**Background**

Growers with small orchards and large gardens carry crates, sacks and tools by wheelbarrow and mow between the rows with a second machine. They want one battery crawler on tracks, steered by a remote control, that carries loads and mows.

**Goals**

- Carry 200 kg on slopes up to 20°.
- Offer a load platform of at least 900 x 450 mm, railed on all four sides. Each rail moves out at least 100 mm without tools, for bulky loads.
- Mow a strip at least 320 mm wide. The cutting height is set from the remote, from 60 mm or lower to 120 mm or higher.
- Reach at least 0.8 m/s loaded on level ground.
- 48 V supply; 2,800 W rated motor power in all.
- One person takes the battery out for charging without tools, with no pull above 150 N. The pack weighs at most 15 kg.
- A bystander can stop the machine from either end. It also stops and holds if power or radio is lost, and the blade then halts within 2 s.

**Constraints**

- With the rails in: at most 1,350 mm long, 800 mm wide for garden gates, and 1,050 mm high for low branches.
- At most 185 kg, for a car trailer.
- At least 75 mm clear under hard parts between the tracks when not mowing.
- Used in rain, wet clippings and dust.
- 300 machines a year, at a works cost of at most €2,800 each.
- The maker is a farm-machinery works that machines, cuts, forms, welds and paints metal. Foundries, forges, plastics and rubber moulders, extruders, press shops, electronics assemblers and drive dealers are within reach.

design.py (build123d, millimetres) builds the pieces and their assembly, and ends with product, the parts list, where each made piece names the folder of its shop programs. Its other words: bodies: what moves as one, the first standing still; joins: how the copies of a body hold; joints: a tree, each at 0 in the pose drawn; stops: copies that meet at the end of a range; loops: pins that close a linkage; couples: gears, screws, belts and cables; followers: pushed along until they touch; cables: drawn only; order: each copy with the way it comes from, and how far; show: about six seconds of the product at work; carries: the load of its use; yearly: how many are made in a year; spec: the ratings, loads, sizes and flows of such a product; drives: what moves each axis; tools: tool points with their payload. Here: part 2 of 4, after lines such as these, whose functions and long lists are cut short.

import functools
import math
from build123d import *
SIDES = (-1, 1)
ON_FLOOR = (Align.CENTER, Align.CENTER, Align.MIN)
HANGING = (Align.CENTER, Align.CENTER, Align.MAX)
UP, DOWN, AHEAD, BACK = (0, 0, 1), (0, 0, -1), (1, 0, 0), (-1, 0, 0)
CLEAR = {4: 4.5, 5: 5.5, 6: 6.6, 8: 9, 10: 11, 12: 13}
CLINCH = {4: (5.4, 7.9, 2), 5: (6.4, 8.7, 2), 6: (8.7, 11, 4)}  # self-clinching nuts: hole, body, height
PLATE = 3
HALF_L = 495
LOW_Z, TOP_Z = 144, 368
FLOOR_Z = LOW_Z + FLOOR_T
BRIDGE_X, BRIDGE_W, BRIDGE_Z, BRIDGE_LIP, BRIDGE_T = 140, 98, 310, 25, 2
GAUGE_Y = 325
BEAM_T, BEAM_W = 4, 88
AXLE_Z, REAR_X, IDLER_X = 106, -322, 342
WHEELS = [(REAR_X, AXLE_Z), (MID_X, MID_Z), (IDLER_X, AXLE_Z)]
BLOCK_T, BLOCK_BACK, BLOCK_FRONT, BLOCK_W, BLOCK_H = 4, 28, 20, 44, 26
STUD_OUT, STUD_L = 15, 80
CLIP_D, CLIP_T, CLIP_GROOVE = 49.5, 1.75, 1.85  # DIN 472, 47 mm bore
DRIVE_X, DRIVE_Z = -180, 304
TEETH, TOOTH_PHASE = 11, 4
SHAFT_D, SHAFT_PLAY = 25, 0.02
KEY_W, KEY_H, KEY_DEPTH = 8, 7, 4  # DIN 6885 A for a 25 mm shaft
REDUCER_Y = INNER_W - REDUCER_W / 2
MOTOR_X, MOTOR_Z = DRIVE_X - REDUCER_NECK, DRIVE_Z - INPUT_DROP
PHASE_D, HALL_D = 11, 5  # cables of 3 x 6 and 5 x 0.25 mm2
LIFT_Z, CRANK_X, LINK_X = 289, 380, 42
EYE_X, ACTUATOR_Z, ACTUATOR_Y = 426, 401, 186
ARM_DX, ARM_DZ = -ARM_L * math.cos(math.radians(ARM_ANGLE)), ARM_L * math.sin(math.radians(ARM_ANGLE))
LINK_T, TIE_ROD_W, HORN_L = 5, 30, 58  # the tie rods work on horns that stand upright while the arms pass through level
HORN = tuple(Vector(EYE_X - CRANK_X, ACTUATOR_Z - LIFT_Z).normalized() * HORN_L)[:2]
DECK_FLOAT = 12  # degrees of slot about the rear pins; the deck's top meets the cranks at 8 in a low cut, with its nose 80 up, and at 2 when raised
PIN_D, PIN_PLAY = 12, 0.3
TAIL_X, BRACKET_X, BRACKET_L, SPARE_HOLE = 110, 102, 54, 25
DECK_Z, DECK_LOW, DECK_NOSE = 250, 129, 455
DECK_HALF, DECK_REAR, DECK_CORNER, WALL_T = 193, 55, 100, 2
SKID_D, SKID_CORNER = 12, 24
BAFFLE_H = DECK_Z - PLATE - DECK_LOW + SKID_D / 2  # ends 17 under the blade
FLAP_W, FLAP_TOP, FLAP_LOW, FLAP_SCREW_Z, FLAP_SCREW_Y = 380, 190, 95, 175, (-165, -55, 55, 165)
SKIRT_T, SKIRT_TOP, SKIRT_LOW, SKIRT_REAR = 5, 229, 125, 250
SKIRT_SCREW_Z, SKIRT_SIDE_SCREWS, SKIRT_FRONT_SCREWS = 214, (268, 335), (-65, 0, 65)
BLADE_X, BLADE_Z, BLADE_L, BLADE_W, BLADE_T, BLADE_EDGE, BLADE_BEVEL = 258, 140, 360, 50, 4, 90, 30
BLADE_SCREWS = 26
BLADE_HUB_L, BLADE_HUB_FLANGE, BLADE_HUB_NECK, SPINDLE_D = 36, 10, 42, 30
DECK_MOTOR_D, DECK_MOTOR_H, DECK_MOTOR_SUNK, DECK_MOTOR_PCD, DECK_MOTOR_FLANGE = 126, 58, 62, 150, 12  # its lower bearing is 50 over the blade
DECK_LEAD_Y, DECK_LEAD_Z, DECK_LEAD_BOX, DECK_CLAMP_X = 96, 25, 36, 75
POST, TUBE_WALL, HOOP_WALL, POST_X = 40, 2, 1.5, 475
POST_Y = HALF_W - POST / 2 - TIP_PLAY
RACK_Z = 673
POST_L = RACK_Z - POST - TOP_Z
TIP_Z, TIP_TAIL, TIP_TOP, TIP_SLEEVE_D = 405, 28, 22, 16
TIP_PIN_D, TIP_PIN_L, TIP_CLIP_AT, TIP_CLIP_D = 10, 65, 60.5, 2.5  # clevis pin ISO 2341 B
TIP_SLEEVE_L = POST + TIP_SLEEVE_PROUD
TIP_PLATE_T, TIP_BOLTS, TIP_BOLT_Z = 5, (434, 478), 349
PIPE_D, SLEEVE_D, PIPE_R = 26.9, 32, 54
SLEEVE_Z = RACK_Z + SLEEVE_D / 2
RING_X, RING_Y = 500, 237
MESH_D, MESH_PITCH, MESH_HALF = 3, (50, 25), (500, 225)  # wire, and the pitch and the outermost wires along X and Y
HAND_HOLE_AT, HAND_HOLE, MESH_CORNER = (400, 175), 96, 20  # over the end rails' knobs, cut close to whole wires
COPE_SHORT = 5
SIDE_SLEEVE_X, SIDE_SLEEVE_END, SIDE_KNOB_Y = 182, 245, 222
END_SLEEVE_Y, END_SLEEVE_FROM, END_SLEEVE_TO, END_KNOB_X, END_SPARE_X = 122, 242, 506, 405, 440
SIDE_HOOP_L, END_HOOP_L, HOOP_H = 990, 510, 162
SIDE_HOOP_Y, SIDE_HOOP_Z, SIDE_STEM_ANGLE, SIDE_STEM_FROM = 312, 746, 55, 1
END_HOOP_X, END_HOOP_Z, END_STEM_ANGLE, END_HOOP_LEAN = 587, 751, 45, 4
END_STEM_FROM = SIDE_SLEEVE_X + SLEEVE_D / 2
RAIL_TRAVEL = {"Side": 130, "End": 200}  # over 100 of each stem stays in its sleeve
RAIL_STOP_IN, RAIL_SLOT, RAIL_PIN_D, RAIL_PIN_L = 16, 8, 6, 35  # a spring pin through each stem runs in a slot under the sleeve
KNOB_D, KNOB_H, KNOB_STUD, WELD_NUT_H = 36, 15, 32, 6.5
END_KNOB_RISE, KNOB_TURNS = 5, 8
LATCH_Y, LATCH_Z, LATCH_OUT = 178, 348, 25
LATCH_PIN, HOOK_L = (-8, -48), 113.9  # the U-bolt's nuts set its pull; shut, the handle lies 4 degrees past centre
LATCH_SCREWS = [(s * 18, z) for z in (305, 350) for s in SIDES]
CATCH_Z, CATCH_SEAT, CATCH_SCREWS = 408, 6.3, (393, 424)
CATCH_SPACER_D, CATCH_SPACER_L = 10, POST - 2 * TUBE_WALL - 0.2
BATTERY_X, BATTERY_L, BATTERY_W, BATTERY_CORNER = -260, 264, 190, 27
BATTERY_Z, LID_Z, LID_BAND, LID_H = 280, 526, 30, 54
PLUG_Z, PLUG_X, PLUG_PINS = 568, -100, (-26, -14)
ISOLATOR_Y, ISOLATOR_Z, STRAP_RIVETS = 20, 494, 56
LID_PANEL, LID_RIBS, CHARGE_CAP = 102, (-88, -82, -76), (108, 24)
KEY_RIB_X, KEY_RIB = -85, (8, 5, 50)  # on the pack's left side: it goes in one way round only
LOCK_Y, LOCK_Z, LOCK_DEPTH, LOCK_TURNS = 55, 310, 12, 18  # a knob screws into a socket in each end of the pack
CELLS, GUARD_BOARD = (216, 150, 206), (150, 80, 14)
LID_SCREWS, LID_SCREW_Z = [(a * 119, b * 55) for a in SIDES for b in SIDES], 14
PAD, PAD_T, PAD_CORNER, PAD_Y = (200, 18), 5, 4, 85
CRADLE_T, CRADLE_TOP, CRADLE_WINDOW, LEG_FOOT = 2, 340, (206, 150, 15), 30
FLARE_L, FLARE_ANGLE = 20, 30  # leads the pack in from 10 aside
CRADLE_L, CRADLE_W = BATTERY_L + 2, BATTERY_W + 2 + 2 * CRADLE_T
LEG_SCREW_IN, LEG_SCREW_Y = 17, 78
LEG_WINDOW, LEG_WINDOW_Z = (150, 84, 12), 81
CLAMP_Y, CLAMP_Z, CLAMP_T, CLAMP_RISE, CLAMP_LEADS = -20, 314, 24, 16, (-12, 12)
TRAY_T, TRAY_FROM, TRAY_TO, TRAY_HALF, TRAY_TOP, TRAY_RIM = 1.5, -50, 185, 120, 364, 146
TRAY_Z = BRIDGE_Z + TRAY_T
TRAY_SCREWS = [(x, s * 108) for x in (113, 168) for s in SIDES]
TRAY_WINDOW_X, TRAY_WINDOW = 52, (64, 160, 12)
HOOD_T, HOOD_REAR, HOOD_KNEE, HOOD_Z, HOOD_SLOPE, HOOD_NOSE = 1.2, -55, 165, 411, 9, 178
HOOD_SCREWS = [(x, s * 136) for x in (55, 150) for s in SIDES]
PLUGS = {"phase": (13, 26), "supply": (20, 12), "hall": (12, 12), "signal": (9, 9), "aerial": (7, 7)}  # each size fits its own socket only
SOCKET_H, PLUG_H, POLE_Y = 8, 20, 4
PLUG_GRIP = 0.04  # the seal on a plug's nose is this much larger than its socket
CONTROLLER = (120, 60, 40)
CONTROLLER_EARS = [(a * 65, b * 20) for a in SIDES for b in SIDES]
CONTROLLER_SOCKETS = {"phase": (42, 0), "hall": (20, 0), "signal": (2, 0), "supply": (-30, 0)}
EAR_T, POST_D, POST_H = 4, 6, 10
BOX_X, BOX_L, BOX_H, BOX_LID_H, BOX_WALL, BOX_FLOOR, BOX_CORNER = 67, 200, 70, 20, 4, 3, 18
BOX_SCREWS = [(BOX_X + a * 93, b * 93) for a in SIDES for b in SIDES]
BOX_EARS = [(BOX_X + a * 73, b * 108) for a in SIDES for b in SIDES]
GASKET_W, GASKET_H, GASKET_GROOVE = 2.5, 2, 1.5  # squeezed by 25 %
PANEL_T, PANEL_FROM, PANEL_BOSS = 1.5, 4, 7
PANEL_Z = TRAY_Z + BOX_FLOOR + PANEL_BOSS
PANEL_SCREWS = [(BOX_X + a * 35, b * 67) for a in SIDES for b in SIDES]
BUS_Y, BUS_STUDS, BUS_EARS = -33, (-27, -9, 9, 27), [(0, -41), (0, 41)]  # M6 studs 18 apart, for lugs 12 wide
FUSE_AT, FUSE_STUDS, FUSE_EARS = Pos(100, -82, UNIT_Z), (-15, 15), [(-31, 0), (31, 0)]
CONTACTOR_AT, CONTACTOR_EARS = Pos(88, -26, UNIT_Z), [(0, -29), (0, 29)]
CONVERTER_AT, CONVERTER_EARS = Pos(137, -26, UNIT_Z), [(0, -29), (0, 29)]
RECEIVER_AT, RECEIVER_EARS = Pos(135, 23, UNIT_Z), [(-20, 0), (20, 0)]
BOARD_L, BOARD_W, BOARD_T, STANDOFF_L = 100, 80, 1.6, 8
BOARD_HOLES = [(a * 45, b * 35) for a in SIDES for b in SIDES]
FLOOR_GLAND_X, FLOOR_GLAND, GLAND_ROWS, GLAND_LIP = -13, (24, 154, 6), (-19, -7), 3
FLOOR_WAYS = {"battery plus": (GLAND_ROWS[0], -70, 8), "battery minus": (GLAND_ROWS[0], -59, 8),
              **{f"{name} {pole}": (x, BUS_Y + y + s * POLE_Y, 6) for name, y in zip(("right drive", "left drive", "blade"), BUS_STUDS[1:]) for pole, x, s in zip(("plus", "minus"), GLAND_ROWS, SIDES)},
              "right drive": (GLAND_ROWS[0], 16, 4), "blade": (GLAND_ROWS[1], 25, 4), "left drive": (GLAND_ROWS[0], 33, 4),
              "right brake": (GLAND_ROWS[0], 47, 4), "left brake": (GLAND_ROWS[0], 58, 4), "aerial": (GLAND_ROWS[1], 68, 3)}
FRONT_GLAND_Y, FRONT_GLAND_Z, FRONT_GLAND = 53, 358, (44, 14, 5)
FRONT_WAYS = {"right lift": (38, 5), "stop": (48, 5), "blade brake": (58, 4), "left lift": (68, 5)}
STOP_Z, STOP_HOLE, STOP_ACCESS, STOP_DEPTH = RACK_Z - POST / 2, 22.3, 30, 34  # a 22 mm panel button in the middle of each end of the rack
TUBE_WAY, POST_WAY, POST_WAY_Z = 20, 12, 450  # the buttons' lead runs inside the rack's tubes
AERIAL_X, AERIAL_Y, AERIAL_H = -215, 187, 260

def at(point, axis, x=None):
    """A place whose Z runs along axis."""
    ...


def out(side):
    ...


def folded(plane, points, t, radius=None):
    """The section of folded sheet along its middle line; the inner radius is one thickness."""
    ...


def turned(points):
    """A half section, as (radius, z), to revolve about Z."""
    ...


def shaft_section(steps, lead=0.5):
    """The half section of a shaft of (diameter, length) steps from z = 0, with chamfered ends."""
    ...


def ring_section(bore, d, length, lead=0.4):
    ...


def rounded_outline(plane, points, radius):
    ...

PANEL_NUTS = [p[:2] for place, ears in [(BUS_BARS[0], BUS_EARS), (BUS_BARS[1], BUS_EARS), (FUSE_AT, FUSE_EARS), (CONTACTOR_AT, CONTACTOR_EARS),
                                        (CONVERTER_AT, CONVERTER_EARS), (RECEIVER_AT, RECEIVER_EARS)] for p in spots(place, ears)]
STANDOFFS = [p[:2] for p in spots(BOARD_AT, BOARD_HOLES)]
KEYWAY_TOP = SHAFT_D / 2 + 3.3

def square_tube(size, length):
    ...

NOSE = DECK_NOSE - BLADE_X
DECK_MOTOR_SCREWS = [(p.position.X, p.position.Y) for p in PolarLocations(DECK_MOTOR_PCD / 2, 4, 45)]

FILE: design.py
SKIRT_SCREWS = [((x - BLADE_X, s * DECK_HALF, SKIRT_SCREW_Z - DECK_Z), out(s)) for s in SIDES for x in SKIRT_SIDE_SCREWS] + [((NOSE, y, SKIRT_SCREW_Z - DECK_Z), AHEAD) for y in SKIRT_FRONT_SCREWS]
FLAP_SCREWS = [((DECK_REAR - BLADE_X, y, FLAP_SCREW_Z - DECK_Z), BACK) for y in FLAP_SCREW_Y]


def make_deck_top():
    with BuildPart() as top:
        with BuildSketch() as plan:
            with Locations((DECK_REAR - BLADE_X, 0)):
                Rectangle(DECK_NOSE - DECK_REAR, 2 * DECK_HALF, align=(Align.MIN, Align.CENTER))
            fillet(plan.vertices().group_by(Axis.X)[-1], DECK_CORNER)
            Circle(DECK_MOTOR_D / 2 + 0.2, mode=Mode.SUBTRACT)
            with Locations((DECK_CLAMP_X - BLADE_X, DECK_LEAD_Y)):
                Circle(3, mode=Mode.SUBTRACT)  # M6 clinch stud
            with Locations(*DECK_MOTOR_SCREWS):
                Circle(CLEAR[8] / 2, mode=Mode.SUBTRACT)
        extrude(amount=-PLATE)
    return top.part


def wrap(rear, grow, t, low, top):
    """A strip round the deck's nose whose middle lies grow outside the deck's outline; low and top are heights above the ground."""
    x, y = NOSE + grow, DECK_HALF + grow
    with BuildPart() as strip:
        extrude(folded(Plane.XY.offset(low - DECK_Z), [(rear - BLADE_X, -y), (x, -y), (x, y), (rear - BLADE_X, y)], t, DECK_CORNER + grow - t / 2), top - low)
        with Locations(*[at(p, way) for p, way in SKIRT_SCREWS]):
            Cylinder(CLEAR[6] / 2, 4 * SKIRT_T, mode=Mode.SUBTRACT)
    return strip.part


def make_deck_wall():
    return wrap(DECK_REAR, -WALL_T / 2, WALL_T, DECK_LOW, DECK_Z - PLATE)


def make_deck_skirt():
    return wrap(SKIRT_REAR, SKIRT_T / 2, SKIRT_T, SKIRT_LOW, SKIRT_TOP)


def curtain(width, top, low, t):
    """A sheet across the deck's rear, with the flap's screw holes; Y is the height above the ground."""
    with BuildPart() as sheet:
        with BuildSketch():
            with Locations((0, low)):
                Rectangle(width, top - low, align=(Align.CENTER, Align.MIN))
            with Locations(*[(y, FLAP_SCREW_Z) for y in FLAP_SCREW_Y]):
                Circle(CLEAR[6] / 2, mode=Mode.SUBTRACT)
        extrude(amount=t)
    return sheet.part


def make_deck_baffle():
    """Closes the deck behind, to below the blade: the clippings are mulched and fall out underneath."""
    return curtain(2 * (DECK_HALF - WALL_T), DECK_Z - PLATE, DECK_Z - PLATE - BAFFLE_H, WALL_T)


def make_deck_flap():
    """Trails behind the baffle, 9 off the ground at the lowest cut, and stops what flies out under it."""
    return curtain(FLAP_W, FLAP_TOP, FLAP_LOW, SKIRT_T)


def skid_path():
    """A ring inside the wall and the baffle, butt-welded in the middle of its rear side: its corner points and their radii."""
    inset = WALL_T + SKID_D / 2
    length, half, nose = DECK_NOSE - DECK_REAR - 2 * inset, DECK_HALF - inset, DECK_CORNER - inset
    return hoop_path(2 * half, length), [SKID_CORNER, nose, nose, SKID_CORNER]


def make_deck_skid():
    """Stiffens the housing's lower edge, and lifts the deck over humps."""
    points, radii = skid_path()
    with BuildPart() as skid:
        with BuildLine():
            FilletPolyline(*points, radius=radii)
        with BuildSketch(Plane(origin=points[0], z_dir=AHEAD)):
            Circle(SKID_D / 2)
        sweep()
    return skid.part


DECK_PINS, TIE_PINS = ([(x + dx, LIFT_Z + dz) for x in (LINK_X, CRANK_X)] for dx, dz in ((ARM_DX, ARM_DZ), HORN))


def make_deck_hanger():
    """Stands on the deck and reaches back under the rear link's tube; Y is up from the deck's top. It hangs on the front pin by the top of a slot, which the deck's top closes."""
    (rear, _), (front, z) = DECK_PINS
    rear, front, z, edge = rear - BLADE_X, front - BLADE_X, z - DECK_Z, DECK_REAR - BLADE_X
    with BuildPart() as hanger:
        with BuildSketch():
            Polygon((rear - 14, z), (rear - 14, -6), (rear, -18), (edge, -18), (edge, 0), (front + 45, 0), (front + 14, z), (front - 14, z), (front - 40, 20), (rear + 40, 20), (rear + 14, z), align=None)
            with Locations((rear, z), (front, z)):
                Circle(14)
            with Locations((rear, z)):
                Circle((PIN_D + PIN_PLAY) / 2, mode=Mode.SUBTRACT)
            with BuildLine(mode=Mode.PRIVATE):
                rise = CenterArc((rear, z), front - rear, 0, -DECK_FLOAT)
            SlotArc(rise, PIN_D + PIN_PLAY, mode=Mode.SUBTRACT)
        extrude(amount=LINK_T / 2, both=True)
    return hanger.part


HUB_Z = BLADE_Z + BLADE_T
SPINDLE_END = HUB_Z + 1 - DECK_Z


def make_deck_motor_stator():
    """Its flange lies on the deck's top, z = 0; the lower half hangs through it, and the leads leave toward -X."""
    r = DECK_MOTOR_D / 2
    with BuildPart() as stator:
        with BuildSketch():
            Circle(r - 5)
            with PolarLocations(r - 4, 28):
                Rectangle(8, 3)
        extrude(amount=DECK_MOTOR_H - 8)
        Cylinder(r - 12, DECK_MOTOR_H, align=ON_FLOOR)
        Cylinder(DECK_MOTOR_PCD / 2 + 10, DECK_MOTOR_FLANGE, align=ON_FLOOR)
        Cylinder(r, DECK_MOTOR_SUNK, align=HANGING)
        chamfer(stator.edges().sort_by(Axis.Z)[0], 8)
        with Locations((0, DECK_LEAD_Y + 24, DECK_LEAD_Z)):
            Box(DECK_LEAD_BOX, 68, 2 * (DECK_LEAD_Z - DECK_MOTOR_FLANGE), align=(Align.CENTER, Align.MAX, Align.CENTER))
        with Locations((0, 0, 20 - DECK_MOTOR_SUNK)):
            Cylinder(32, DECK_MOTOR_SUNK + DECK_MOTOR_H - 40, align=ON_FLOOR, mode=Mode.SUBTRACT)
        Cylinder(SPINDLE_D / 2 + 0.05, DECK_MOTOR_SUNK, align=HANGING, mode=Mode.SUBTRACT)
        Cylinder(7.55, DECK_MOTOR_H, align=ON_FLOOR, mode=Mode.SUBTRACT)
        with Locations(*DECK_MOTOR_SCREWS):
            Cylinder(4, DECK_MOTOR_FLANGE, align=ON_FLOOR, mode=Mode.SUBTRACT)
    return stator.part


def make_deck_motor_rotor():
    """A short, stout spindle with an 8 x 7 key, tapped M10 in its end; its upper end carries the brake's disc."""
    r, seat, shoulder, low, high = SPINDLE_D / 2, (SHAFT_D - SHAFT_PLAY) / 2, SPINDLE_END + BLADE_HUB_L - 1, 21 - DECK_MOTOR_SUNK, DECK_MOTOR_H - 21
    with BuildPart() as rotor:
        revolve(turned([(5, SPINDLE_END), (seat, SPINDLE_END), (seat, shoulder), (r, shoulder), (r, low), (31.5, low), (31.5, high),
                        (7.5, high), (7.5, DECK_MOTOR_H + 16), (0, DECK_MOTOR_H + 16), (0, SPINDLE_END + 28), (5, SPINDLE_END + 28)]), Axis.Z)
        with Locations((SHAFT_D / 2 - KEY_DEPTH + KEY_H / 2, 0, SPINDLE_END + 18)):
            Box(KEY_H, KEY_W, 26)
    return rotor.part


def make_blade_hub():
    bore, neck = SHAFT_D / 2, BLADE_HUB_NECK / 2
    with BuildPart() as hub:
        revolve(turned([(bore, 0.5), (bore + 0.5, 0), (34.5, 0), (35, 0.5), (35, BLADE_HUB_FLANGE), (neck, BLADE_HUB_FLANGE), (neck, BLADE_HUB_L - 1), (neck - 1, BLADE_HUB_L), (bore + 0.5, BLADE_HUB_L), (bore, BLADE_HUB_L - 0.5)]), Axis.Z)
        Box(KEYWAY_TOP, KEY_W, BLADE_HUB_L, align=(Align.MIN, Align.CENTER, Align.MIN), mode=Mode.SUBTRACT)
        with Locations(*[(0, s * BLADE_SCREWS, 0) for s in SIDES]):
            Cylinder(4, BLADE_HUB_FLANGE, align=ON_FLOOR, mode=Mode.SUBTRACT)  # M8
    return hub.part


def blade_blank():
    with BuildPart() as blank:
        with BuildSketch():
            RectangleRounded(BLADE_W, BLADE_L, 2)
            Circle(5.25, mode=Mode.SUBTRACT)
            with Locations(*[(0, s * BLADE_SCREWS) for s in SIDES]):
                Circle(CLEAR[8] / 2, mode=Mode.SUBTRACT)
        extrude(amount=BLADE_T)
    return blank.part


def make_blade():
    """It turns clockwise from above, which tightens its bolt; each end is bevelled on its leading edge."""
    run = BLADE_T / math.tan(math.radians(BLADE_BEVEL))
    with BuildPart() as blade:
        add(blade_blank())
        for s in SIDES:
            with BuildSketch(Plane.XZ.offset(-s * BLADE_L / 2)):
                Polygon((s * BLADE_W / 2, 0), (s * BLADE_W / 2, BLADE_T), (s * (BLADE_W / 2 - run), BLADE_T), align=None)
            extrude(amount=BLADE_EDGE, dir=out(-s), mode=Mode.SUBTRACT)
    return blade.part


# ======================================================================== rack

CROSS_TUBE_L, LONG_TUBE_L, FRONT_POST_L = 2 * POST_Y + POST, 2 * POST_X - POST, RACK_Z - POST - TIP_Z + TIP_TAIL


# In one wall each: where along the tube, the way the wall faces, diameter. X faces out of the machine, Y up.
CROSS_HOLES = [(CROSS_TUBE_L / 2, AHEAD, STOP_HOLE), (CROSS_TUBE_L / 2, BACK, STOP_ACCESS)] + [(CROSS_TUBE_L / 2 + s * POST_Y, way, TUBE_WAY) for s in SIDES for way in (BACK, out(-1))]


def make_cross_tube():
    """Carries a stop button; the holes near its ends open into the long tubes and the posts."""
    with BuildPart() as tube:
        add(square_tube(POST, CROSS_TUBE_L))
        for z, way, d in CROSS_HOLES:
            with Locations(at((0, 0, z), way)):
                Cylinder(d / 2, POST, align=ON_FLOOR, mode=Mode.SUBTRACT)
    return tube.part


def make_long_tube():
    return square_tube(POST, LONG_TUBE_L)


def make_middle_post():
    return square_tube(POST, POST_L)


CATCH_HOLES = [(POST_Y - LATCH_Y, z - TOP_Z) for z in CATCH_SCREWS]


def make_rear_post():
    with BuildPart() as post:
        add(square_tube(POST, POST_L))
        with Locations(*[at((0, y, z), AHEAD) for y, z in CATCH_HOLES]):
            Hole(CLEAR[5] / 2)
    return post.part


def make_catch_spacer():
    """Stands inside the post, so that the catch's screw doesn't crush it."""
    return make_ring(CATCH_SPACER_D - 2 * TUBE_WALL, CATCH_SPACER_D, CATCH_SPACER_L)


def make_front_post():
    with BuildPart() as post:
        add(square_tube(POST, FRONT_POST_L))
        with Locations(at((0, 0, TIP_TAIL), out(1))):
            Hole(TIP_SLEEVE_D / 2 + 0.15)
        with Locations(at((0, POST / 2, POST_WAY_Z - TIP_Z + TIP_TAIL), out(1))):
            Hole(POST_WAY / 2, POST / 2)
    return post.part


def make_post_grommet():
    """The wall's outer face is z = 0."""
    r = POST_WAY / 2
    with BuildPart() as grommet:
        revolve(turned([(2.5, 2), (r + 2, 2), (r + 2, 0), (r, 0), (r, -TUBE_WALL), (r + 0.8, -TUBE_WALL), (r - 1, -TUBE_WALL - 2), (2.5, -TUBE_WALL - 2)]), Axis.Z)
    return grommet.part


def make_tube_cap():
    with BuildPart() as cap:
        with BuildSketch():
            RectangleRounded(POST - 3, POST - 3, 2.5)
        extrude(amount=1.5)
        with BuildSketch():
            RectangleRounded(POST - 2 * TUBE_WALL, POST - 2 * TUBE_WALL, TUBE_WALL)
            RectangleRounded(POST - 8, POST - 8, 1, mode=Mode.SUBTRACT)
        extrude(amount=-12)
    return cap.part


def make_tip_plate():
    """Bolted to the side plate; the rack's pivot is the origin."""
    foot = TIP_BOLT_Z - TIP_Z
    heel = TIP_BOLTS[0] - POST_X - 15
    with BuildPart() as plate:
        extrude(rounded_outline(Plane.XY, [(heel, foot - 16), (21, foot - 16), (21, TIP_TOP), (-22, TIP_TOP), (-22, foot + 18), (heel, foot + 18)], 4), TIP_PLATE_T / 2, both=True)
        Hole((TIP_PIN_D + PIN_PLAY) / 2)
        with Locations(*[(x - POST_X, foot) for x in TIP_BOLTS]):
            Hole(CLEAR[12] / 2)
    return plate.part


def make_tip_cheek():
    """Stands on the nose plate's flange and carries the pin's inner end; the rack's pivot is the origin."""
    with BuildPart() as cheek:
        with BuildSketch() as outline:
            with Locations((0, TIP_TOP)):
                Rectangle(POST, TIP_TOP + TIP_Z - TOP_Z, align=(Align.CENTER, Align.MAX))
            fillet(outline.vertices().group_by(Axis.Y)[-1], 4)
            Circle((TIP_PIN_D + PIN_PLAY) / 2, mode=Mode.SUBTRACT)
        extrude(amount=TIP_PLATE_T / 2, both=True)
    return cheek.part


def make_tip_sleeve():
    """Welded through the front post: a fillet on the inner side, dressed flush on the outer."""
    with BuildPart() as sleeve:
        revolve(ring_section(TIP_PIN_D + 0.2, TIP_SLEEVE_D, TIP_SLEEVE_L), Axis.Z)
    return sleeve.part


def make_tip_pin():
    with BuildPart() as pin:
        Cylinder(9, 4, align=ON_FLOOR)
        Cylinder(TIP_PIN_D / 2, TIP_PIN_L, align=HANGING)
        chamfer([pin.edges().sort_by(Axis.Z)[k] for k in (0, -1)], 1)
        with Locations(at((0, 0, -TIP_CLIP_AT), AHEAD)):
            Hole(1.6)
    return pin.part


def make_tip_clip():
    """An R-clip: its straight leg lies along X through the pin, and the other springs over the pin."""
    over = (TIP_PIN_D + TIP_CLIP_D) / 2
    peak = over * math.sqrt(2)
    with BuildPart() as clip:
        with BuildLine():
            FilletPolyline((18, 0), (-24, 0), (-24, 11), (-14, 11), (-6, peak - 6), (0, peak), (6, peak - 6), (15, 8), radius=[5, 5, 5, 2, over, 2])
        with BuildSketch(Plane(origin=(18, 0, 0), z_dir=BACK)):
            Circle(TIP_CLIP_D / 2)
        sweep()
    return clip.part


def sleeve(length, holes, slots):
    """X points down. holes: for the knobs, as (z, direction); slots: the ways of the stop pins, as (z, z)."""
    with BuildPart() as tube:
        Cylinder(SLEEVE_D / 2, length, align=ON_FLOOR)
        Hole(SLEEVE_D / 2 - TUBE_WALL)
        with Locations(*[at((0, 0, z), way, UP) for z, way in holes]):
            Cylinder(CLEAR[8] / 2, SLEEVE_D, align=ON_FLOOR, mode=Mode.SUBTRACT)
        with BuildSketch(Plane.YZ):
            for start, end in slots:
                with Locations((0, (start + end) / 2)):
                    SlotOverall(end - start + RAIL_PIN_D, RAIL_SLOT, rotation=90)
        extrude(amount=SLEEVE_D, mode=Mode.SUBTRACT)
    return tube.part


SIDE_STOP_Y, END_STOP_X = SIDE_STEM_FROM + RAIL_STOP_IN, END_STEM_FROM + RAIL_STOP_IN
SIDE_SLEEVE = (2 * SIDE_SLEEVE_END, [(SIDE_SLEEVE_END + s * SIDE_KNOB_Y, out(-1)) for s in SIDES],
               [sorted(SIDE_SLEEVE_END + s * (SIDE_STOP_Y + y) for y in (0, RAIL_TRAVEL["Side"])) for s in SIDES])
END_SLEEVE = (END_SLEEVE_TO - END_SLEEVE_FROM, [(x - END_SLEEVE_FROM, tuple(Vector(out(s)).rotate(Axis.Z, s * END_KNOB_RISE))) for x in (END_KNOB_X, END_SPARE_X) for s in SIDES],
              [(-RAIL_SLOT, END_STOP_X + RAIL_TRAVEL["End"] - END_SLEEVE_FROM)])


def make_side_sleeve():
    return sleeve(*SIDE_SLEEVE)


def make_end_sleeve():
    return sleeve(*END_SLEEVE)


def pipe(points, wall=HOOP_WALL):
    """Pipe bent in the XY plane; it starts along X."""
    with BuildPart() as bent:
        with BuildLine():
            FilletPolyline(*points, radius=PIPE_R)
        with BuildSketch(Plane(origin=points[0], z_dir=AHEAD)):
            Circle(PIPE_D / 2)
            Circle(PIPE_D / 2 - wall, mode=Mode.SUBTRACT)
        sweep()
    return bent.part


SEAM = 0.2


def hoop_path(length, height):
    """A closed loop, butt-welded at the origin, in the middle of a long side."""
    half = length / 2
    return [(SEAM / 2, 0), (half, 0), (half, height), (-half, height), (-half, 0), (-SEAM / 2, 0)]


def make_side_hoop():
    return pipe(hoop_path(SIDE_HOOP_L, HOOP_H))


def make_end_hoop():
    return pipe(hoop_path(END_HOOP_L, HOOP_H))


BOW_PATH = [(0, -RING_Y), (RING_X, -RING_Y), (RING_X, RING_Y), (0, RING_Y)]


def make_bed_bow():
    """Two of these, butt-welded, make the ring round the bed."""
    return pipe(BOW_PATH)


def stem_path(reach, rise, angle):
    way = Vector(1, 0).rotate(Axis.Z, angle)
    return [Vector(-reach, -rise), Vector(-rise * way.X / way.Y, -rise), way * -COPE_SHORT]


def stem(reach, rise, angle):
    """Rises from its sleeve to the hoop, whose pipe passes through the origin along Z."""
    with BuildPart() as bent:
        add(pipe(stem_path(reach, rise, angle), TUBE_WALL))
        with Locations(at((RAIL_STOP_IN - reach, -rise - PIPE_D / 2, 0), out(-1))):
            Hole(RAIL_PIN_D / 2, PIPE_D)
        Cylinder(PIPE_D / 2, 2 * PIPE_D, mode=Mode.SUBTRACT)
    return bent.part


SIDE_STEM = (SIDE_HOOP_Y - SIDE_STEM_FROM, SIDE_HOOP_Z - SLEEVE_Z, SIDE_STEM_ANGLE)
END_STEM = (END_HOOP_X - END_STEM_FROM, END_HOOP_Z - SLEEVE_Z, END_STEM_ANGLE)


def make_side_stem():
    return stem(*SIDE_STEM)


def make_end_stem():
    return stem(*END_STEM)


def make_bed_bar():
    with BuildPart() as bar:
        with BuildSketch(Plane.YZ):
            Circle(PIPE_D / 2)
            Circle(PIPE_D / 2 - TUBE_WALL, mode=Mode.SUBTRACT)
        extrude(amount=RING_Y - COPE_SHORT, both=True)
        with Locations(*[(s * RING_Y, 0) for s in SIDES]):
            Cylinder(PIPE_D / 2, 2 * PIPE_D, mode=Mode.SUBTRACT)
    return bar.part


def make_bed_mesh():
    """Welded mesh, its round wires drawn square; the long ones lie on the bars. Its corners are cut to stay on the round corners of the ring."""
    (step_x, step_y), (x, y) = MESH_PITCH, MESH_HALF
    with BuildPart() as mesh:
        with GridLocations(0, step_y, 1, 2 * y // step_y + 1):
            Box(2 * (x + MESH_D), MESH_D, MESH_D, align=ON_FLOOR)
        with Locations((0, 0, MESH_D - 0.5)):
            with GridLocations(step_x, 0, 2 * x // step_x + 1, 1):
                Box(MESH_D, 2 * (y + MESH_D), MESH_D, align=ON_FLOOR)
        for (cut_x, cut_y), size in ((HAND_HOLE_AT, HAND_HOLE), (MESH_HALF, MESH_CORNER)):
            with Locations(*[(a * cut_x, b * cut_y) for a in SIDES for b in SIDES]):
                Box(size, size, 5 * MESH_D, mode=Mode.SUBTRACT)
    return mesh.part


def make_rail_pin():
    with BuildPart() as pin:
        revolve(ring_section(RAIL_PIN_D - 2.4, RAIL_PIN_D, RAIL_PIN_L, 0.3), Axis.Z)
        Box(RAIL_PIN_D, 0.5, RAIL_PIN_L, align=(Align.MIN, Align.CENTER, Align.MIN), mode=Mode.SUBTRACT)
    return pin.part


def make_weld_nut():
    with BuildPart() as nut:
        with BuildSketch():
            RegularPolygon(7, 6, major_radius=False)
            Circle(4, mode=Mode.SUBTRACT)
        extrude(amount=WELD_NUT_H)
    return nut.part


def make_knob():
    """The tip of its stud is the origin."""
    with BuildPart() as knob:
        with BuildSketch(Plane.XY.offset(KNOB_STUD + 5)) as star:
            Circle(KNOB_D / 2)
            with PolarLocations(KNOB_D / 2 + 3.5, 6):
                Circle(7, mode=Mode.SUBTRACT)
            fillet(star.vertices(), 2)
        extrude(amount=KNOB_H - 5)
        with Locations((0, 0, KNOB_STUD)):
            Cylinder(9, 5, align=ON_FLOOR)
    return knob.part


def make_knob_stud():
    with BuildPart() as stud:
        revolve(shaft_section([(8, KNOB_STUD)]), Axis.Z)
    return stud.part


# ---- The toggle latch, about its handle's pivot

def make_latch_base():
    with BuildPart() as base:
        with BuildSketch(Plane.YZ.offset(LATCH_OUT)):
            with Locations((0, -19)):
                RectangleRounded(48, 64, 4)
            with Locations(*[(y, z - LATCH_Z) for y, z in LATCH_SCREWS]):
                Circle(CLEAR[5] / 2, mode=Mode.SUBTRACT)
        extrude(amount=-3)
        extrude(rounded_outline(Plane.XZ, [(LATCH_OUT, 13), (-9, 9), (-9, -12), (9, -30), (9, -42), (LATCH_OUT, -50)], 3), 2.5, both=True)
        Cylinder(3, 13, rotation=(90, 0, 0))
    return base.part


def make_latch_handle():
    with BuildPart() as handle:
        extrude(rounded_outline(Plane.XZ, [(9, 9), (-10, 9), (-12, -44), (-48, -76), (-46, -117), (-29, -117), (-30, -86), (9, -57)], 5), 6, both=True)
        with Locations((0, 0, -13)):
            Box(60, 5.4, 56, mode=Mode.SUBTRACT)
        with Locations((0, 0, 0), (LATCH_PIN[0], 0, LATCH_PIN[1])):
            Cylinder(3.05, 14, rotation=(90, 0, 0), mode=Mode.SUBTRACT)
    return handle.part


def make_latch_grip():
    with BuildPart() as grip:
        extrude(rounded_outline(Plane.XZ, [(-47.5, -112), (-46, -183), (-26, -183), (-27.5, -112)], 7), 7, both=True)
        add(make_latch_handle(), mode=Mode.SUBTRACT)
    return grip.part


def make_latch_hook():
    """A U-bolt, held by four nuts on a cross pin, which is the origin."""
    with BuildPart() as hook:
        with BuildLine(Plane.YZ):
            FilletPolyline((-9.5, -20), (-9.5, HOOK_L), (9.5, HOOK_L), (9.5, -20), radius=5)
        with BuildSketch(Plane(origin=(0, -9.5, -20))):
            Circle(2.5)
        sweep()
        Cylinder(3, 14, rotation=(90, 0, 0))
        with Locations(*[(0, s * 9.7, 0) for s in SIDES]):
            Cylinder(7, 7, rotation=(90, 0, 0))
        with BuildSketch(*[Plane.XY.offset(z) for z in (-10.5, 6.5)]):
            with Locations(*[(0, s * 9.6) for s in SIDES]):
                RegularPolygon(3.5, 6, major_radius=False)
        extrude(amount=4)
    return hook.part


def make_latch_catch():
    """Lies on the post's rear face, x = 0; the U-bolt drops behind its lip."""
    with BuildPart() as catch:
        with BuildSketch(Plane.YZ):
            RectangleRounded(16, 45, 3)
            with Locations(*[(0, z - CATCH_Z) for z in CATCH_SCREWS]):
                Circle(CLEAR[5] / 2, mode=Mode.SUBTRACT)
        extrude(amount=-3)
        with BuildSketch(Plane.XZ):
            Polygon((-3, -9), (-3, 0), (-9.5, 0), (-10.5, 5), (-14, 5), (-14, -3), align=None)
        extrude(amount=4, both=True)
    return catch.part


# ======================================================================== battery, tray and hood

def octagon(z, inset_x=0, inset_y=None):
    inset_y = inset_x if inset_y is None else inset_y
    with BuildSketch(Plane.XY.offset(z)) as plan:
        Rectangle(BATTERY_L - 2 * inset_x, BATTERY_W - 2 * inset_y)
        chamfer(plan.vertices(), BATTERY_CORNER - inset_y / 2)
    return plan.sketch


BATTERY_H = LID_Z - BATTERY_Z


def make_battery_case():
    with BuildPart() as case:
        extrude(octagon(0), BATTERY_H)
        extrude(octagon(3, 3), BATTERY_H, mode=Mode.SUBTRACT)
        with Locations(*LID_SCREWS):
            Cylinder(11, BATTERY_H, align=ON_FLOOR)
        with Locations(*[(x, s * CELLS[1] / 2) for x in (-60, 60) for s in SIDES]):
            Box(3, BATTERY_W - CELLS[1] - 2, CELLS[2], align=ON_FLOOR)
        with Locations((0, 0, 3)):
            Box(CELLS[0] + 0.4, CELLS[1] + 0.4, BATTERY_H, align=ON_FLOOR, mode=Mode.SUBTRACT)
        with Locations(*[(x, y, BATTERY_H) for x, y in LID_SCREWS]):
            Hole(2.5, 15)
        with Locations(at((BATTERY_L / 2, ISOLATOR_Y, ISOLATOR_Z - BATTERY_Z), AHEAD)):
            Hole(8, 3)
        with Locations(*[at((e * BATTERY_L / 2, e * LOCK_Y, LOCK_Z - BATTERY_Z), (e, 0, 0)) for e in SIDES]):
            CounterSinkHole(CLEAR[8] / 2, 6, LOCK_DEPTH)
        with Locations((KEY_RIB_X, BATTERY_W / 2, 8)):
            Box(*KEY_RIB, align=(Align.CENTER, Align.MIN, Align.MIN))
    return case.part


def make_battery_lid():
    """Its core holds the cells down and houses their protection board."""
    with BuildPart() as lid:
        extrude(octagon(0), LID_BAND)
        loft([octagon(LID_BAND), octagon(LID_H, 27, 22)])
        Box(LID_PANEL, BATTERY_W + 2, LID_BAND - 2, align=ON_FLOOR)
        with BuildSketch(Plane.XZ):
            with Locations(*[(x, LID_BAND) for x in LID_RIBS]):
                Polygon((-8, 0), (-5.5, 0), (16.5, LID_H - LID_BAND), (14, LID_H - LID_BAND), align=None)
        ribs = extrude(amount=BATTERY_W / 2, both=True, mode=Mode.PRIVATE)
        add(ribs & loft([octagon(LID_BAND), octagon(LID_H, 27, 20)], mode=Mode.PRIVATE))
        extrude(octagon(0, 3), LID_BAND - 6, mode=Mode.SUBTRACT)
        with Locations(*LID_SCREWS):
            Cylinder(9, LID_BAND, align=ON_FLOOR)
        with Locations(*[(x, y, LID_H) for x, y in LID_SCREWS]):
            CounterBoreHole(CLEAR[5] / 2, 5.25, LID_H - LID_SCREW_Z)
        with Locations((0, 0, 3 + CELLS[2] - BATTERY_H)):
            Box(GUARD_BOARD[0] + 6, GUARD_BOARD[1] + 6, LID_BAND + BATTERY_H - CELLS[2], align=ON_FLOOR)
            Box(GUARD_BOARD[0] + 0.4, GUARD_BOARD[1] + 0.4, GUARD_BOARD[2], align=ON_FLOOR, mode=Mode.SUBTRACT)
        for s in SIDES:
            with BuildSketch(Plane.XZ.offset(s * BATTERY_W / 2)):
                Polygon((-76, LID_BAND + 3), (84, LID_BAND + 3), (64, LID_H - 3), (-59, LID_H - 3), align=None)
            extrude(amount=20, dir=out(s), mode=Mode.SUBTRACT)
        with Locations((68, 0, LID_H)):
            Box(50, 44, 3, mode=Mode.SUBTRACT)
        with Locations((BATTERY_L / 2 - 30, sum(PLUG_PINS) / 2, LID_BAND + 1)):
            Box(40, 34, 30, align=(Align.MIN, Align.CENTER, Align.MIN), mode=Mode.SUBTRACT)
        with Locations(at((BATTERY_L / 2 - 30, sum(PLUG_PINS) / 2, PLUG_Z - LID_Z), AHEAD)):
            Hole(8, 14)
        with Locations(*[(0, s * STRAP_RIVETS, LID_H) for s in SIDES]):
            Hole(4, 10)
        with Locations((*CHARGE_CAP, LID_H - 6)):
            Cylinder(13, 16, align=HANGING)
            Cylinder(13, 6, align=ON_FLOOR, mode=Mode.SUBTRACT)
            Hole(8, 10)
    return lid.part


def make_battery_cells():
    """Sixteen prismatic LiFePO4 cells in two rows."""
    with BuildPart() as cells:
        Box(*CELLS[:2], CELLS[2] - 6, align=ON_FLOOR)
        with Locations((0, 0, CELLS[2] - 6)):
            with GridLocations(27, 75, 8, 2):
                Box(25, 72, 6, align=ON_FLOOR)
    return cells.part


def make_battery_board():
    with BuildPart() as board:
        Box(*GUARD_BOARD, align=ON_FLOOR)
    return board.part


def make_battery_strap():
    with BuildPart() as strap:
        extrude(folded(Plane.YZ, [(-62, 2), (-46, 2), (-30, 28), (30, 28), (46, 2), (62, 2)], 4, 8), 13, both=True)
        with Locations(*[(0, s * STRAP_RIVETS, 0) for s in SIDES]):
            Hole(4)
    return strap.part


def make_strap_clip():
    """Covers the strap's end, which comes in from -Y, and rivets it to the lid."""
    with BuildPart() as clip:
        Box(32, 20, 9, align=ON_FLOOR)
        fillet(clip.edges().group_by(Axis.Z)[-1], 2.5)
        with Locations((0, -STRAP_RIVETS, 0)):
            add(make_battery_strap(), mode=Mode.SUBTRACT)
        with Locations((0, -2, 0)):
            Box(26, 16, 4, align=ON_FLOOR, mode=Mode.SUBTRACT)
        with Locations((0, 0, 4)):
            Cylinder(4, 14, align=HANGING)
    return clip.part


def make_charge_cap():
    with BuildPart() as cap:
        Cylinder(12, 9, align=ON_FLOOR)
        fillet(cap.edges().sort_by(Axis.Z)[-1], 2)
        Cylinder(8, 10, align=HANGING)
    return cap.part


def make_battery_plug():
    """Socket and plug, from the back of the lid's notch; the two leads leave along +X."""
    length = PLUG_X - (BATTERY_X + BATTERY_L / 2 - 30)
    with BuildPart() as plug:
        with BuildSketch(Plane.YZ):
            RectangleRounded(30, 20, 5)
        extrude(amount=length)
        with BuildSketch(Plane.YZ.offset(30)):
            RectangleRounded(36, 28, 4)
        extrude(amount=8)
        with BuildSketch(*[Plane.YZ.offset(x) for x in (42, 48, 54)]):
            RectangleRounded(33, 23, 6)
        extrude(amount=3)
        with Locations(at((0, 0, 0), AHEAD)):
            Cylinder(8, 14, align=HANGING)
    return plug.part


def make_battery_isolator():
    with BuildPart() as knob:
        Cylinder(14, 7, align=ON_FLOOR)
        Box(24, 8, 14, align=ON_FLOOR)
        Cylinder(8, 14, align=HANGING)
    return knob.part


def make_battery_pad():
    with BuildPart() as pad:
        with BuildSketch():
            RectangleRounded(*PAD, PAD_CORNER)
        extrude(amount=PAD_T)
    return pad.part


CRADLE_Z = BATTERY_Z - PAD_T - CRADLE_T
FLARE = Vector(0, FLARE_L).rotate(Axis.Z, -FLARE_ANGLE)

def make_cradle():
    """A channel with flared walls. With the pack out, the controllers are reached through its floor and the drive shafts' end bolts through its walls."""
    t, half, top = CRADLE_T, (CRADLE_W - CRADLE_T) / 2, CRADLE_TOP - CRADLE_Z
    with BuildPart() as cradle:
        extrude(folded(Plane.YZ, [(-half - FLARE.X, top + FLARE.Y), (-half, top), (-half, t / 2), (half, t / 2), (half, top), (half + FLARE.X, top + FLARE.Y)], t), CRADLE_L / 2 - t, both=True)
        with BuildSketch():
            RectangleRounded(*CRADLE_WINDOW)
        extrude(amount=t, mode=Mode.SUBTRACT)
        with Locations(at((DRIVE_X - BATTERY_X, 0, DRIVE_Z - CRADLE_Z), out(1))):
            Hole(12)
        with BuildSketch(Plane.XZ):
            with Locations((KEY_RIB_X, 12)):
                RectangleRounded(KEY_RIB[0] + 8, 2 * top, 3, align=(Align.CENTER, Align.MIN))
        extrude(amount=-CRADLE_W, mode=Mode.SUBTRACT)
    return cradle.part


def make_cradle_leg():
    """A channel whose flanges lap the cradle's walls. Its inner face is x = 0 and its foot points under the battery; the harness passes through its window."""
    t, half, top = CRADLE_T, (CRADLE_W + CRADLE_T) / 2, CRADLE_TOP - FLOOR_Z
    with BuildPart() as leg:
        extrude(folded(Plane.XZ, [(LEG_FOOT, t / 2), (-t / 2, t / 2), (-t / 2, top), (-t / 2 - FLARE.X, top + FLARE.Y)], t), half - 3 * t, both=True)
        extrude(folded(Plane.XY.offset(3 * t), [(LEG_FOOT, -half), (-t / 2, -half), (-t / 2, half), (LEG_FOOT, half)], t), top - 5 * t)
        with BuildSketch(Plane.YZ):
            with Locations((0, LEG_WINDOW_Z)):
                RectangleRounded(*LEG_WINDOW)
            with Locations((-CLAMP_Y, CLAMP_Z - FLOOR_Z)):
                Circle(3)  # M6 clinch stud
            with Locations((-LOCK_Y, LOCK_Z - FLOOR_Z)):
                Circle(CLEAR[8] / 2)
        extrude(amount=-t, mode=Mode.SUBTRACT)
        with Locations(*[(LEG_SCREW_IN, s * LEG_SCREW_Y, 0) for s in SIDES]):
            Cylinder(CLINCH[6][0] / 2, t, align=ON_FLOOR, mode=Mode.SUBTRACT)
    return leg.part


def make_tray():
    wall, rim = TRAY_HALF - TRAY_T / 2, TRAY_TOP - BRIDGE_Z - TRAY_T / 2
    with BuildPart() as tray:
        extrude(folded(Plane.YZ.offset(TRAY_FROM), [(-TRAY_RIM, rim), (-wall, rim), (-wall, TRAY_T / 2), (wall, TRAY_T / 2), (wall, rim), (TRAY_RIM, rim)], TRAY_T), TRAY_TO - TRAY_FROM)
        with BuildSketch():
            with Locations((FLOOR_GLAND_X, 0)):
                RectangleRounded(FLOOR_GLAND[0] + 8, FLOOR_GLAND[1] + 8, FLOOR_GLAND[2] + 4)
            with Locations((TRAY_WINDOW_X, 0)):
                RectangleRounded(*TRAY_WINDOW)
            for points, d in ((TRAY_SCREWS, CLEAR[6]), (HOOD_SCREWS + BOX_EARS, CLINCH[5][0])):
                with Locations(*points):
                    Circle(d / 2)
        extrude(amount=TRAY_TOP - BRIDGE_Z, mode=Mode.SUBTRACT)
    return tray.part


def edge_strip(long, wide, corner, t):
    """A rubber U round the edge of an opening in sheet of thickness t."""
    with BuildPart() as grommet:
        with BuildSketch():
            RectangleRounded(long, wide, corner)
        extrude(amount=t)
        with BuildSketch(Plane.XY.offset(-1.5), Plane.XY.offset(t)):
            RectangleRounded(long + 3, wide + 3, corner + 1.5)
        extrude(amount=1.5)
        with BuildSketch():
            RectangleRounded(long - 3, wide - 3, corner - 1.5)
        extrude(amount=10, both=True, mode=Mode.SUBTRACT)
    return grommet.part


def make_window_grommet():
    return edge_strip(*LEG_WINDOW, CRADLE_T)


def twin_clamp(diameters, rise):
    """Z runs along its stud and X along the leads."""
    with BuildPart() as clamp:
        Box(20, 44, CLAMP_T, align=ON_FLOOR)
        Hole(3.2)
        for y, d in zip(CLAMP_LEADS, diameters):
            with Locations(at((0, y, rise), AHEAD)):
                Hole(d / 2)
    return clamp.part


def make_lead_clamp():
    """Takes the pull off the battery's leads."""
    return twin_clamp((8, 8), CLAMP_RISE)


def make_deck_clamp():
    """Holds the blade motor's cables where their slack loop begins."""
    return twin_clamp((HALL_D, PHASE_D), CLAMP_T / 2)


def make_hood():
    """Z is up from the tray's rim. Walls, feet, back and sloping nose fold from one blank."""
    t, top = HOOD_T, HOOD_Z - TRAY_TOP
    wall, rear, knee = TRAY_HALF - t / 2, HOOD_REAR + 2 * t + 1, HOOD_KNEE - 2
    nose = Vector(HOOD_KNEE, top - t / 2) + Vector(HOOD_NOSE, 0).rotate(Axis.Z, -HOOD_SLOPE)
    with BuildPart() as hood:
        extrude(folded(Plane.YZ.offset(rear), [(-TRAY_RIM, t / 2), (-wall, t / 2), (-wall, top - t / 2), (wall, top - t / 2), (wall, t / 2), (TRAY_RIM, t / 2)], t), knee - rear)
        extrude(folded(Plane.XZ, [(HOOD_REAR + t / 2, TRAY_Z - TRAY_TOP), (HOOD_REAR + t / 2, top - t / 2), (HOOD_KNEE, top - t / 2), nose], t), TRAY_HALF - 2 * t, both=True)
        with BuildSketch(*[Plane.XZ.offset(s * wall) for s in SIDES]):
            Polygon((knee, 2 * t), (nose.X, 2 * t), (nose.X, nose.Y - 1.5 * t), (knee, top - 2 * t), align=None)
        extrude(amount=t / 2, both=True)
        with Locations(*HOOD_SCREWS):
            Hole(CLEAR[6] / 2)
    return hood.part


# ======================================================================== electrics

def make_control_board():
    with BuildPart() as board:
        with BuildSketch():
            RectangleRounded(BOARD_L, BOARD_W, 3)
            with Locations(*BOARD_HOLES):
                Circle(1.6, mode=Mode.SUBTRACT)
        extrude(amount=BOARD_T)
    return board.part


def box_room(z, grow=0):
    """The plan of the box's room; the lid's screws stand in its corners, outside the gasket."""
    with BuildSketch(Plane.XY.offset(z)) as room:
        with Locations((BOX_X, 0)):
            Rectangle(BOX_L - 2 * BOX_WALL, BOX_L - 2 * BOX_WALL)
        chamfer(room.vertices(), BOX_CORNER)
        if grow:
            offset(amount=grow, kind=Kind.INTERSECTION)
    return room.sketch


def box_block(height):
    with BuildPart() as block:
        with Locations((BOX_X, 0)):
            Box(BOX_L, BOX_L, height, align=ON_FLOOR)
        fillet(block.edges().filter_by(Axis.Z), 6)
    return block.part


FRONT_WALL = Plane(origin=(BOX_X + BOX_L / 2 - BOX_WALL, FRONT_GLAND_Y, FRONT_GLAND_Z - TRAY_Z), z_dir=AHEAD, x_dir=out(1))


def make_control_box():
    with BuildPart() as box:
        add(box_block(BOX_H))
        with BuildSketch():
            with Locations(*BOX_EARS):
                RectangleRounded(16, 16, 4)
            with Locations(*[(x, math.copysign(BOX_L / 2, y)) for x, y in BOX_EARS]):
                Rectangle(16, 8)
            with Locations(*BOX_EARS):
                Circle(CLEAR[5] / 2, mode=Mode.SUBTRACT)
        extrude(amount=EAR_T)
        extrude(box_room(BOX_FLOOR), BOX_H, mode=Mode.SUBTRACT)
        with Locations(*[(x, y, PANEL_Z - TRAY_Z) for x, y in PANEL_SCREWS]):
            Cylinder(5, PANEL_BOSS, align=HANGING)
            Hole(2, 8)
        with Locations(*[(x, y, BOX_H) for x, y in BOX_SCREWS]):
            Hole(2, 13)
        with BuildSketch():
            with Locations((FLOOR_GLAND_X, 0)):
                RectangleRounded(*FLOOR_GLAND)
        extrude(amount=BOX_FLOOR, mode=Mode.SUBTRACT)
        with BuildSketch(FRONT_WALL):
            RectangleRounded(*FRONT_GLAND)
        extrude(amount=BOX_WALL, mode=Mode.SUBTRACT)
    return box.part


def make_box_gasket():
    """Foamed into the lid's groove, and drawn at its free height."""
    low = GASKET_GROOVE - GASKET_H
    with BuildPart() as gasket:
        extrude(box_room(low, (BOX_WALL + GASKET_W) / 2), GASKET_H)
        extrude(box_room(low, (BOX_WALL - GASKET_W) / 2), GASKET_H, mode=Mode.SUBTRACT)
    return gasket.part


def make_box_lid():
    with BuildPart() as lid:
        add(box_block(BOX_LID_H))
        extrude(box_room(0), BOX_LID_H - BOX_FLOOR, mode=Mode.SUBTRACT)
        add(make_box_gasket(), mode=Mode.SUBTRACT)
        with Locations(*[(x, y, BOX_LID_H) for x, y in BOX_SCREWS]):
            CounterBoreHole(CLEAR[4] / 2, 4.5, BOX_LID_H / 2)
    return lid.part


def split_gland(size, t, ways):
    """Seals and grips each cable in a wall of thickness t; it opens to take leads that already have their plugs. ways: (x, y, diameter)."""
    long, wide, corner = size
    with BuildPart() as gland:
        with BuildSketch():
            RectangleRounded(long, wide, corner)
        extrude(amount=t)
        with BuildSketch(Plane.XY.offset(-GLAND_LIP), Plane.XY.offset(t)):
            RectangleRounded(long + 3, wide + 3, corner + 1.5)
        extrude(amount=GLAND_LIP)
        for x, y, d in ways:
            with Locations((x, y)):
                Hole(d / 2)
    return gland.part


def make_floor_gland():
    return split_gland(FLOOR_GLAND, BOX_FLOOR, [(x - FLOOR_GLAND_X, y, d) for x, y, d in FLOOR_WAYS.values()])


def make_front_gland():
    return split_gland(FRONT_GLAND, BOX_WALL, [(y - FRONT_GLAND_Y, 0, d) for y, d in FRONT_WAYS.values()])


def make_box_panel():
    """Carries the board and the switchgear on the box's four bosses."""
    with BuildPart() as panel:
        with BuildSketch():
            add(box_room(0, -1))
            with Locations((PANEL_FROM, 0)):
                Rectangle(BOX_L, BOX_L, align=(Align.MAX, Align.CENTER), mode=Mode.SUBTRACT)
            for points, d in ((PANEL_SCREWS, CLEAR[4]), (PANEL_NUTS, CLINCH[4][0]), (STANDOFFS, 4.2)):
                with Locations(*points):
                    Circle(d / 2, mode=Mode.SUBTRACT)
        extrude(amount=PANEL_T)
    return panel.part


def plug_face(kind, grip=0):
    """A plug's nose, with the key that lets it in one way only."""
    with BuildSketch() as face:
        RectangleRounded(*[size + grip for size in PLUGS[kind]], 2 + grip / 2)
        with Locations((PLUGS[kind][0] / 2, 0)):
            Rectangle(2, 2)
    return face.sketch


def socket_collar(kind):
    with BuildPart() as collar:
        with BuildSketch(Plane.XY.offset(-2)):
            RectangleRounded(*[size + 5 for size in PLUGS[kind]], 3)
        extrude(amount=SOCKET_H + 2)
        extrude(plug_face(kind), SOCKET_H, mode=Mode.SUBTRACT)
    return collar.part


def make_plug(kind):
    with BuildPart() as plug:
        extrude(plug_face(kind, PLUG_GRIP), SOCKET_H)
        with BuildSketch(Plane.XY.offset(SOCKET_H)):
            RectangleRounded(*[size + 3 for size in PLUGS[kind]], 3)
        extrude(amount=PLUG_H - SOCKET_H)
        chamfer(plug.edges().group_by(Axis.Z)[-1], 1)
    return plug.part


def eared_box(size, foot, ears, posts=(), sockets={}, fins=0):
    """A bought unit on a foot with screw holes, with its terminal posts and its sockets on top."""
    with BuildPart() as unit:
        Box(*size, align=ON_FLOOR)
        fillet(unit.edges().filter_by(Axis.Z), 3)
        for k in range(fins):
            with Locations(*[(0, s * (size[1] / 2 - 5 - 6 * k), size[2]) for s in SIDES]):
                Box(size[0], 3, 20, mode=Mode.SUBTRACT)
        Box(*foot, EAR_T, align=ON_FLOOR)
        with Locations(*ears):
            Hole(CLEAR[4] / 2)
        for x, y in posts:
            with Locations((x, y, size[2])):
                Cylinder(POST_D / 2, POST_H, align=ON_FLOOR)
        for kind, (x, y) in sockets.items():
            with Locations((x, y, size[2])):
                add(socket_collar(kind))
    return unit.part


BUS_H, FUSE_H, CONTACTOR_H, CONVERTER_H, RECEIVER_H = 18, 18, 38, 24, 12
CONTACTOR_POSTS, CONTACTOR_SOCKETS = [(11, 0), (-11, 0)], {"signal": (0, 15)}
CONVERTER_POSTS, CONVERTER_SOCKETS = [(12, -14), (-12, -14)], {"signal": (-10, 12)}
RECEIVER_SOCKETS = {"signal": (-7, 0), "aerial": (8, 0)}


def make_controller():
    return eared_box(CONTROLLER, (140, CONTROLLER[1]), CONTROLLER_EARS, sockets=CONTROLLER_SOCKETS, fins=2)


def make_bus_bar():
    return eared_box((20, 70, BUS_H), (20, 92), BUS_EARS, [(0, y) for y in BUS_STUDS])


def make_fuse_holder():
    return eared_box((50, 20, FUSE_H), (72, 20), FUSE_EARS, [(x, 0) for x in FUSE_STUDS])


def make_contactor():
    return eared_box((44, 46, CONTACTOR_H), (30, 68), CONTACTOR_EARS, CONTACTOR_POSTS, CONTACTOR_SOCKETS)


def make_converter():
    return eared_box((48, 46, CONVERTER_H), (48, 68), CONVERTER_EARS, CONVERTER_POSTS, CONVERTER_SOCKETS)


def make_receiver():
    return eared_box((30, 22, RECEIVER_H), (50, 16), RECEIVER_EARS, sockets=RECEIVER_SOCKETS)


def make_stop_button():
    """The panel's outer face is z = 0; the ring nut and the contact block lie behind it."""
    with BuildPart() as button:
        revolve(turned([(0, 26), (12, 25), (20, 20), (20, 15), (11, 13), (11, 5), (15, 5), (15, 0), (11, 0), (11, -STOP_DEPTH), (0, -STOP_DEPTH)]), Axis.Z)
    return button.part


def make_stop_nut():
    with BuildPart() as nut:
        revolve(ring_section(22, 28, 6), Axis.Z)
    return nut.part


def make_aerial():
    with BuildPart() as aerial:
        revolve(turned([(0, 0), (14, 0), (14, 8), (4, 26), (1, 30), (1, AERIAL_H), (0, AERIAL_H)]), Axis.Z)
    return aerial.part


# ======================================================================== standard parts

HEXAGON = {5: (8, 3.5, 4.7, 6.2), 6: (10, 4, 5.2, 7), 8: (13, 5.3, 6.8, 9.2), 10: (16, 6.4, 8.4, 11.4), 12: (18, 7.5, 10.8, 14.4), 16: (24, 10, 14.8, 19.6)}
WASHER = {5: (5.3, 10, 1), 6: (6.4, 12, 1.6), 8: (8.4, 16, 1.6), 10: (10.5, 20, 2), 12: (13, 24, 2.5)}
ROUND_HEAD = {"ISO4762": {6: (10, 6, 5), 8: (13, 8, 6)}, "ISO7380": {5: (9.5, 2.75, 3), 6: (10.5, 3.3, 4)}, "ISO7045": {3: (5.6, 2.4, 2), 4: (8, 3.1, 2.5), 5: (9.5, 3.7, 3)}}


@functools.cache
def make_bolt(d, length):
    with BuildPart() as bolt:
        with BuildSketch():
            RegularPolygon(HEXAGON[d][0] / 2, 6, major_radius=False)
        extrude(amount=HEXAGON[d][1])
        Cylinder(d / 2, length, align=HANGING)
    return bolt.part


@functools.cache
def make_screw(standard, d, length):
    head, height, key = ROUND_HEAD[standard][d]
    with BuildPart() as screw:
        Cylinder(head / 2, height, align=ON_FLOOR)
        fillet(screw.edges().sort_by(Axis.Z)[-1], height * (0.1 if standard == "ISO4762" else 0.7))
        Cylinder(d / 2, length, align=HANGING)
        with BuildSketch(Plane.XY.offset(height)):
            RegularPolygon(key / 2, 6, major_radius=False)
        extrude(amount=-height / 2, mode=Mode.SUBTRACT)
    return screw.part


@functools.cache
def make_nut(d, locking=True):
    flats, _, height, whole = HEXAGON[d]
    with BuildPart() as nut:
        with BuildSketch():
            RegularPolygon(flats / 2, 6, major_radius=False)
        extrude(amount=height)
        if locking:
            Cylinder(0.46 * flats, whole, align=ON_FLOOR)
        Hole(d / 2)
    return nut.part


@functools.cache
def make_ring(bore, d, length):
    with BuildPart() as ring:
        Cylinder(d / 2, length, align=ON_FLOOR)
        Hole(bore / 2)
    return ring.part


def make_washer(d):
    return make_ring(*WASHER[d])


def make_inner_ring(bearing):
    return make_ring(bearing[0], bearing[3], bearing[2])


def make_outer_ring(bearing):
    return make_ring(bearing[3] + 0.2, bearing[1], bearing[2])


def make_circlip():
    with BuildPart() as clip:
        add(make_ring(41, CLIP_D, CLIP_T))
        Box(30, 9, 10, align=(Align.MIN, Align.CENTER, Align.CENTER), mode=Mode.SUBTRACT)
    return clip.part


def make_key(length):
    with BuildPart() as key:
        with BuildSketch(Plane.YZ):
            SlotOverall(length, KEY_W, rotation=90)
        extrude(amount=KEY_H)
    return key.part


def make_stud():
    with BuildPart() as stud:
        Cylinder(5, STUD_L, align=HANGING)
    return stud.part


def make_clamp_stud():
    with BuildPart() as stud:
        Cylinder(3, 35, align=ON_FLOOR)
    return stud.part


@functools.cache
def make_clinch_nut(d):
    shank, body, height = CLINCH[d]
    with BuildPart() as nut:
        Cylinder(body / 2, height, align=ON_FLOOR)
        Cylinder(shank / 2, 0.9, align=HANGING)
        Hole(d / 2)
    return nut.part


# ======================================================================== places

def across(x, y, z, side, turn=0):
    """A place on one side whose Z points outward; turn swings its X up from straight ahead."""
    return at((x, side * y, z), out(side), (math.cos(math.radians(turn)), 0, math.sin(math.radians(turn))))


def upright(x, y, z):
    """A place for a plate drawn in XY that stands along the machine."""
    return at((x, y, z), out(-1))


def wheel_places(offsets):
    return [across(x, GAUGE_Y + offset, z, s) for s in SIDES for x, z in WHEELS for offset in offsets]


def leg_places(x, z, rise):
    """On the inner and the outer leg of each track beam."""
    return [at((x, s * (GAUGE_Y + leg * (BEAM_W / 2 + rise)), z), out(s * leg)) for s in SIDES for leg in SIDES]


def axle_ends(rise):
    return [at((x, s * (GAUGE_Y + leg * (BEAM_W / 2 + rise + BLOCK_T * (x == IDLER_X))), z), out(s * leg)) for s in SIDES for x, z in WHEELS for leg in SIDES]


def stud_places(x):
    return [at((x, p.position.Y, AXLE_Z), AHEAD) for p in leg_places(x, AXLE_Z, STUD_OUT)]


def on_shaft(y):
    return [across(DRIVE_X, y, DRIVE_Z, s, TOOTH_PHASE) for s in SIDES]


def on_motor(z):
    """Turned so that the leads face inboard."""
    return [at((MOTOR_X + z, s * REDUCER_Y, MOTOR_Z), AHEAD, out(s)) for s in SIDES]


def on_actuator(x):
    return [at((x, s * ACTUATOR_Y, ACTUATOR_Z), AHEAD, (0, 0, s)) for s in SIDES]


def both(points, y, inward=False):
    """Places at (x, z) points on both sides, the right side first."""
    return [at((x, s * y, z), out(-s if inward else s)) for s in SIDES for x, z in points]


def raised(side):
    """Outward and a little up, so that a knob clears the frame."""
    return tuple(Vector(out(side)).rotate(Axis.X, side * END_KNOB_RISE))


def on_latch(x=0, z=0):
    return [Pos(-HALF_L - LATCH_OUT + x, s * LATCH_Y, LATCH_Z + z) for s in SIDES]


LIFT_PIVOTS = [(LINK_X, LIFT_Z), (CRANK_X, LIFT_Z)]
TIP_FEET = [(x, TIP_BOLT_Z) for x in TIP_BOLTS]
EYE, TAIL, TIP = [(EYE_X, ACTUATOR_Z)], [(TAIL_X, ACTUATOR_Z)], [(POST_X, TIP_Z)]
DECK, SPINDLE = Pos(BLADE_X, 0, DECK_Z), Pos(BLADE_X, 0, 0) * Rot(0, 0, 90)
LEG_X = BATTERY_X + CRADLE_L / 2
KNOBS = [((e * SIDE_SLEEVE_X, s * SIDE_KNOB_Y, SLEEVE_Z), (-e, 0, 0)) for s in SIDES for e in SIDES] + [((e * END_KNOB_X, s * END_SLEEVE_Y, SLEEVE_Z), raised(s)) for e in SIDES for s in SIDES]
LOCKS = [((BATTERY_X + e * (BATTERY_L / 2 - LOCK_DEPTH), e * LOCK_Y, LOCK_Z), (e, 0, 0)) for e in SIDES]
RAIL_STOPS = [(e * SIDE_SLEEVE_X, s * SIDE_STOP_Y) for s in SIDES for e in SIDES] + [(e * END_STOP_X, s * END_SLEEVE_Y) for e in SIDES for s in SIDES]
LEAN = math.radians(END_HOOP_LEAN)
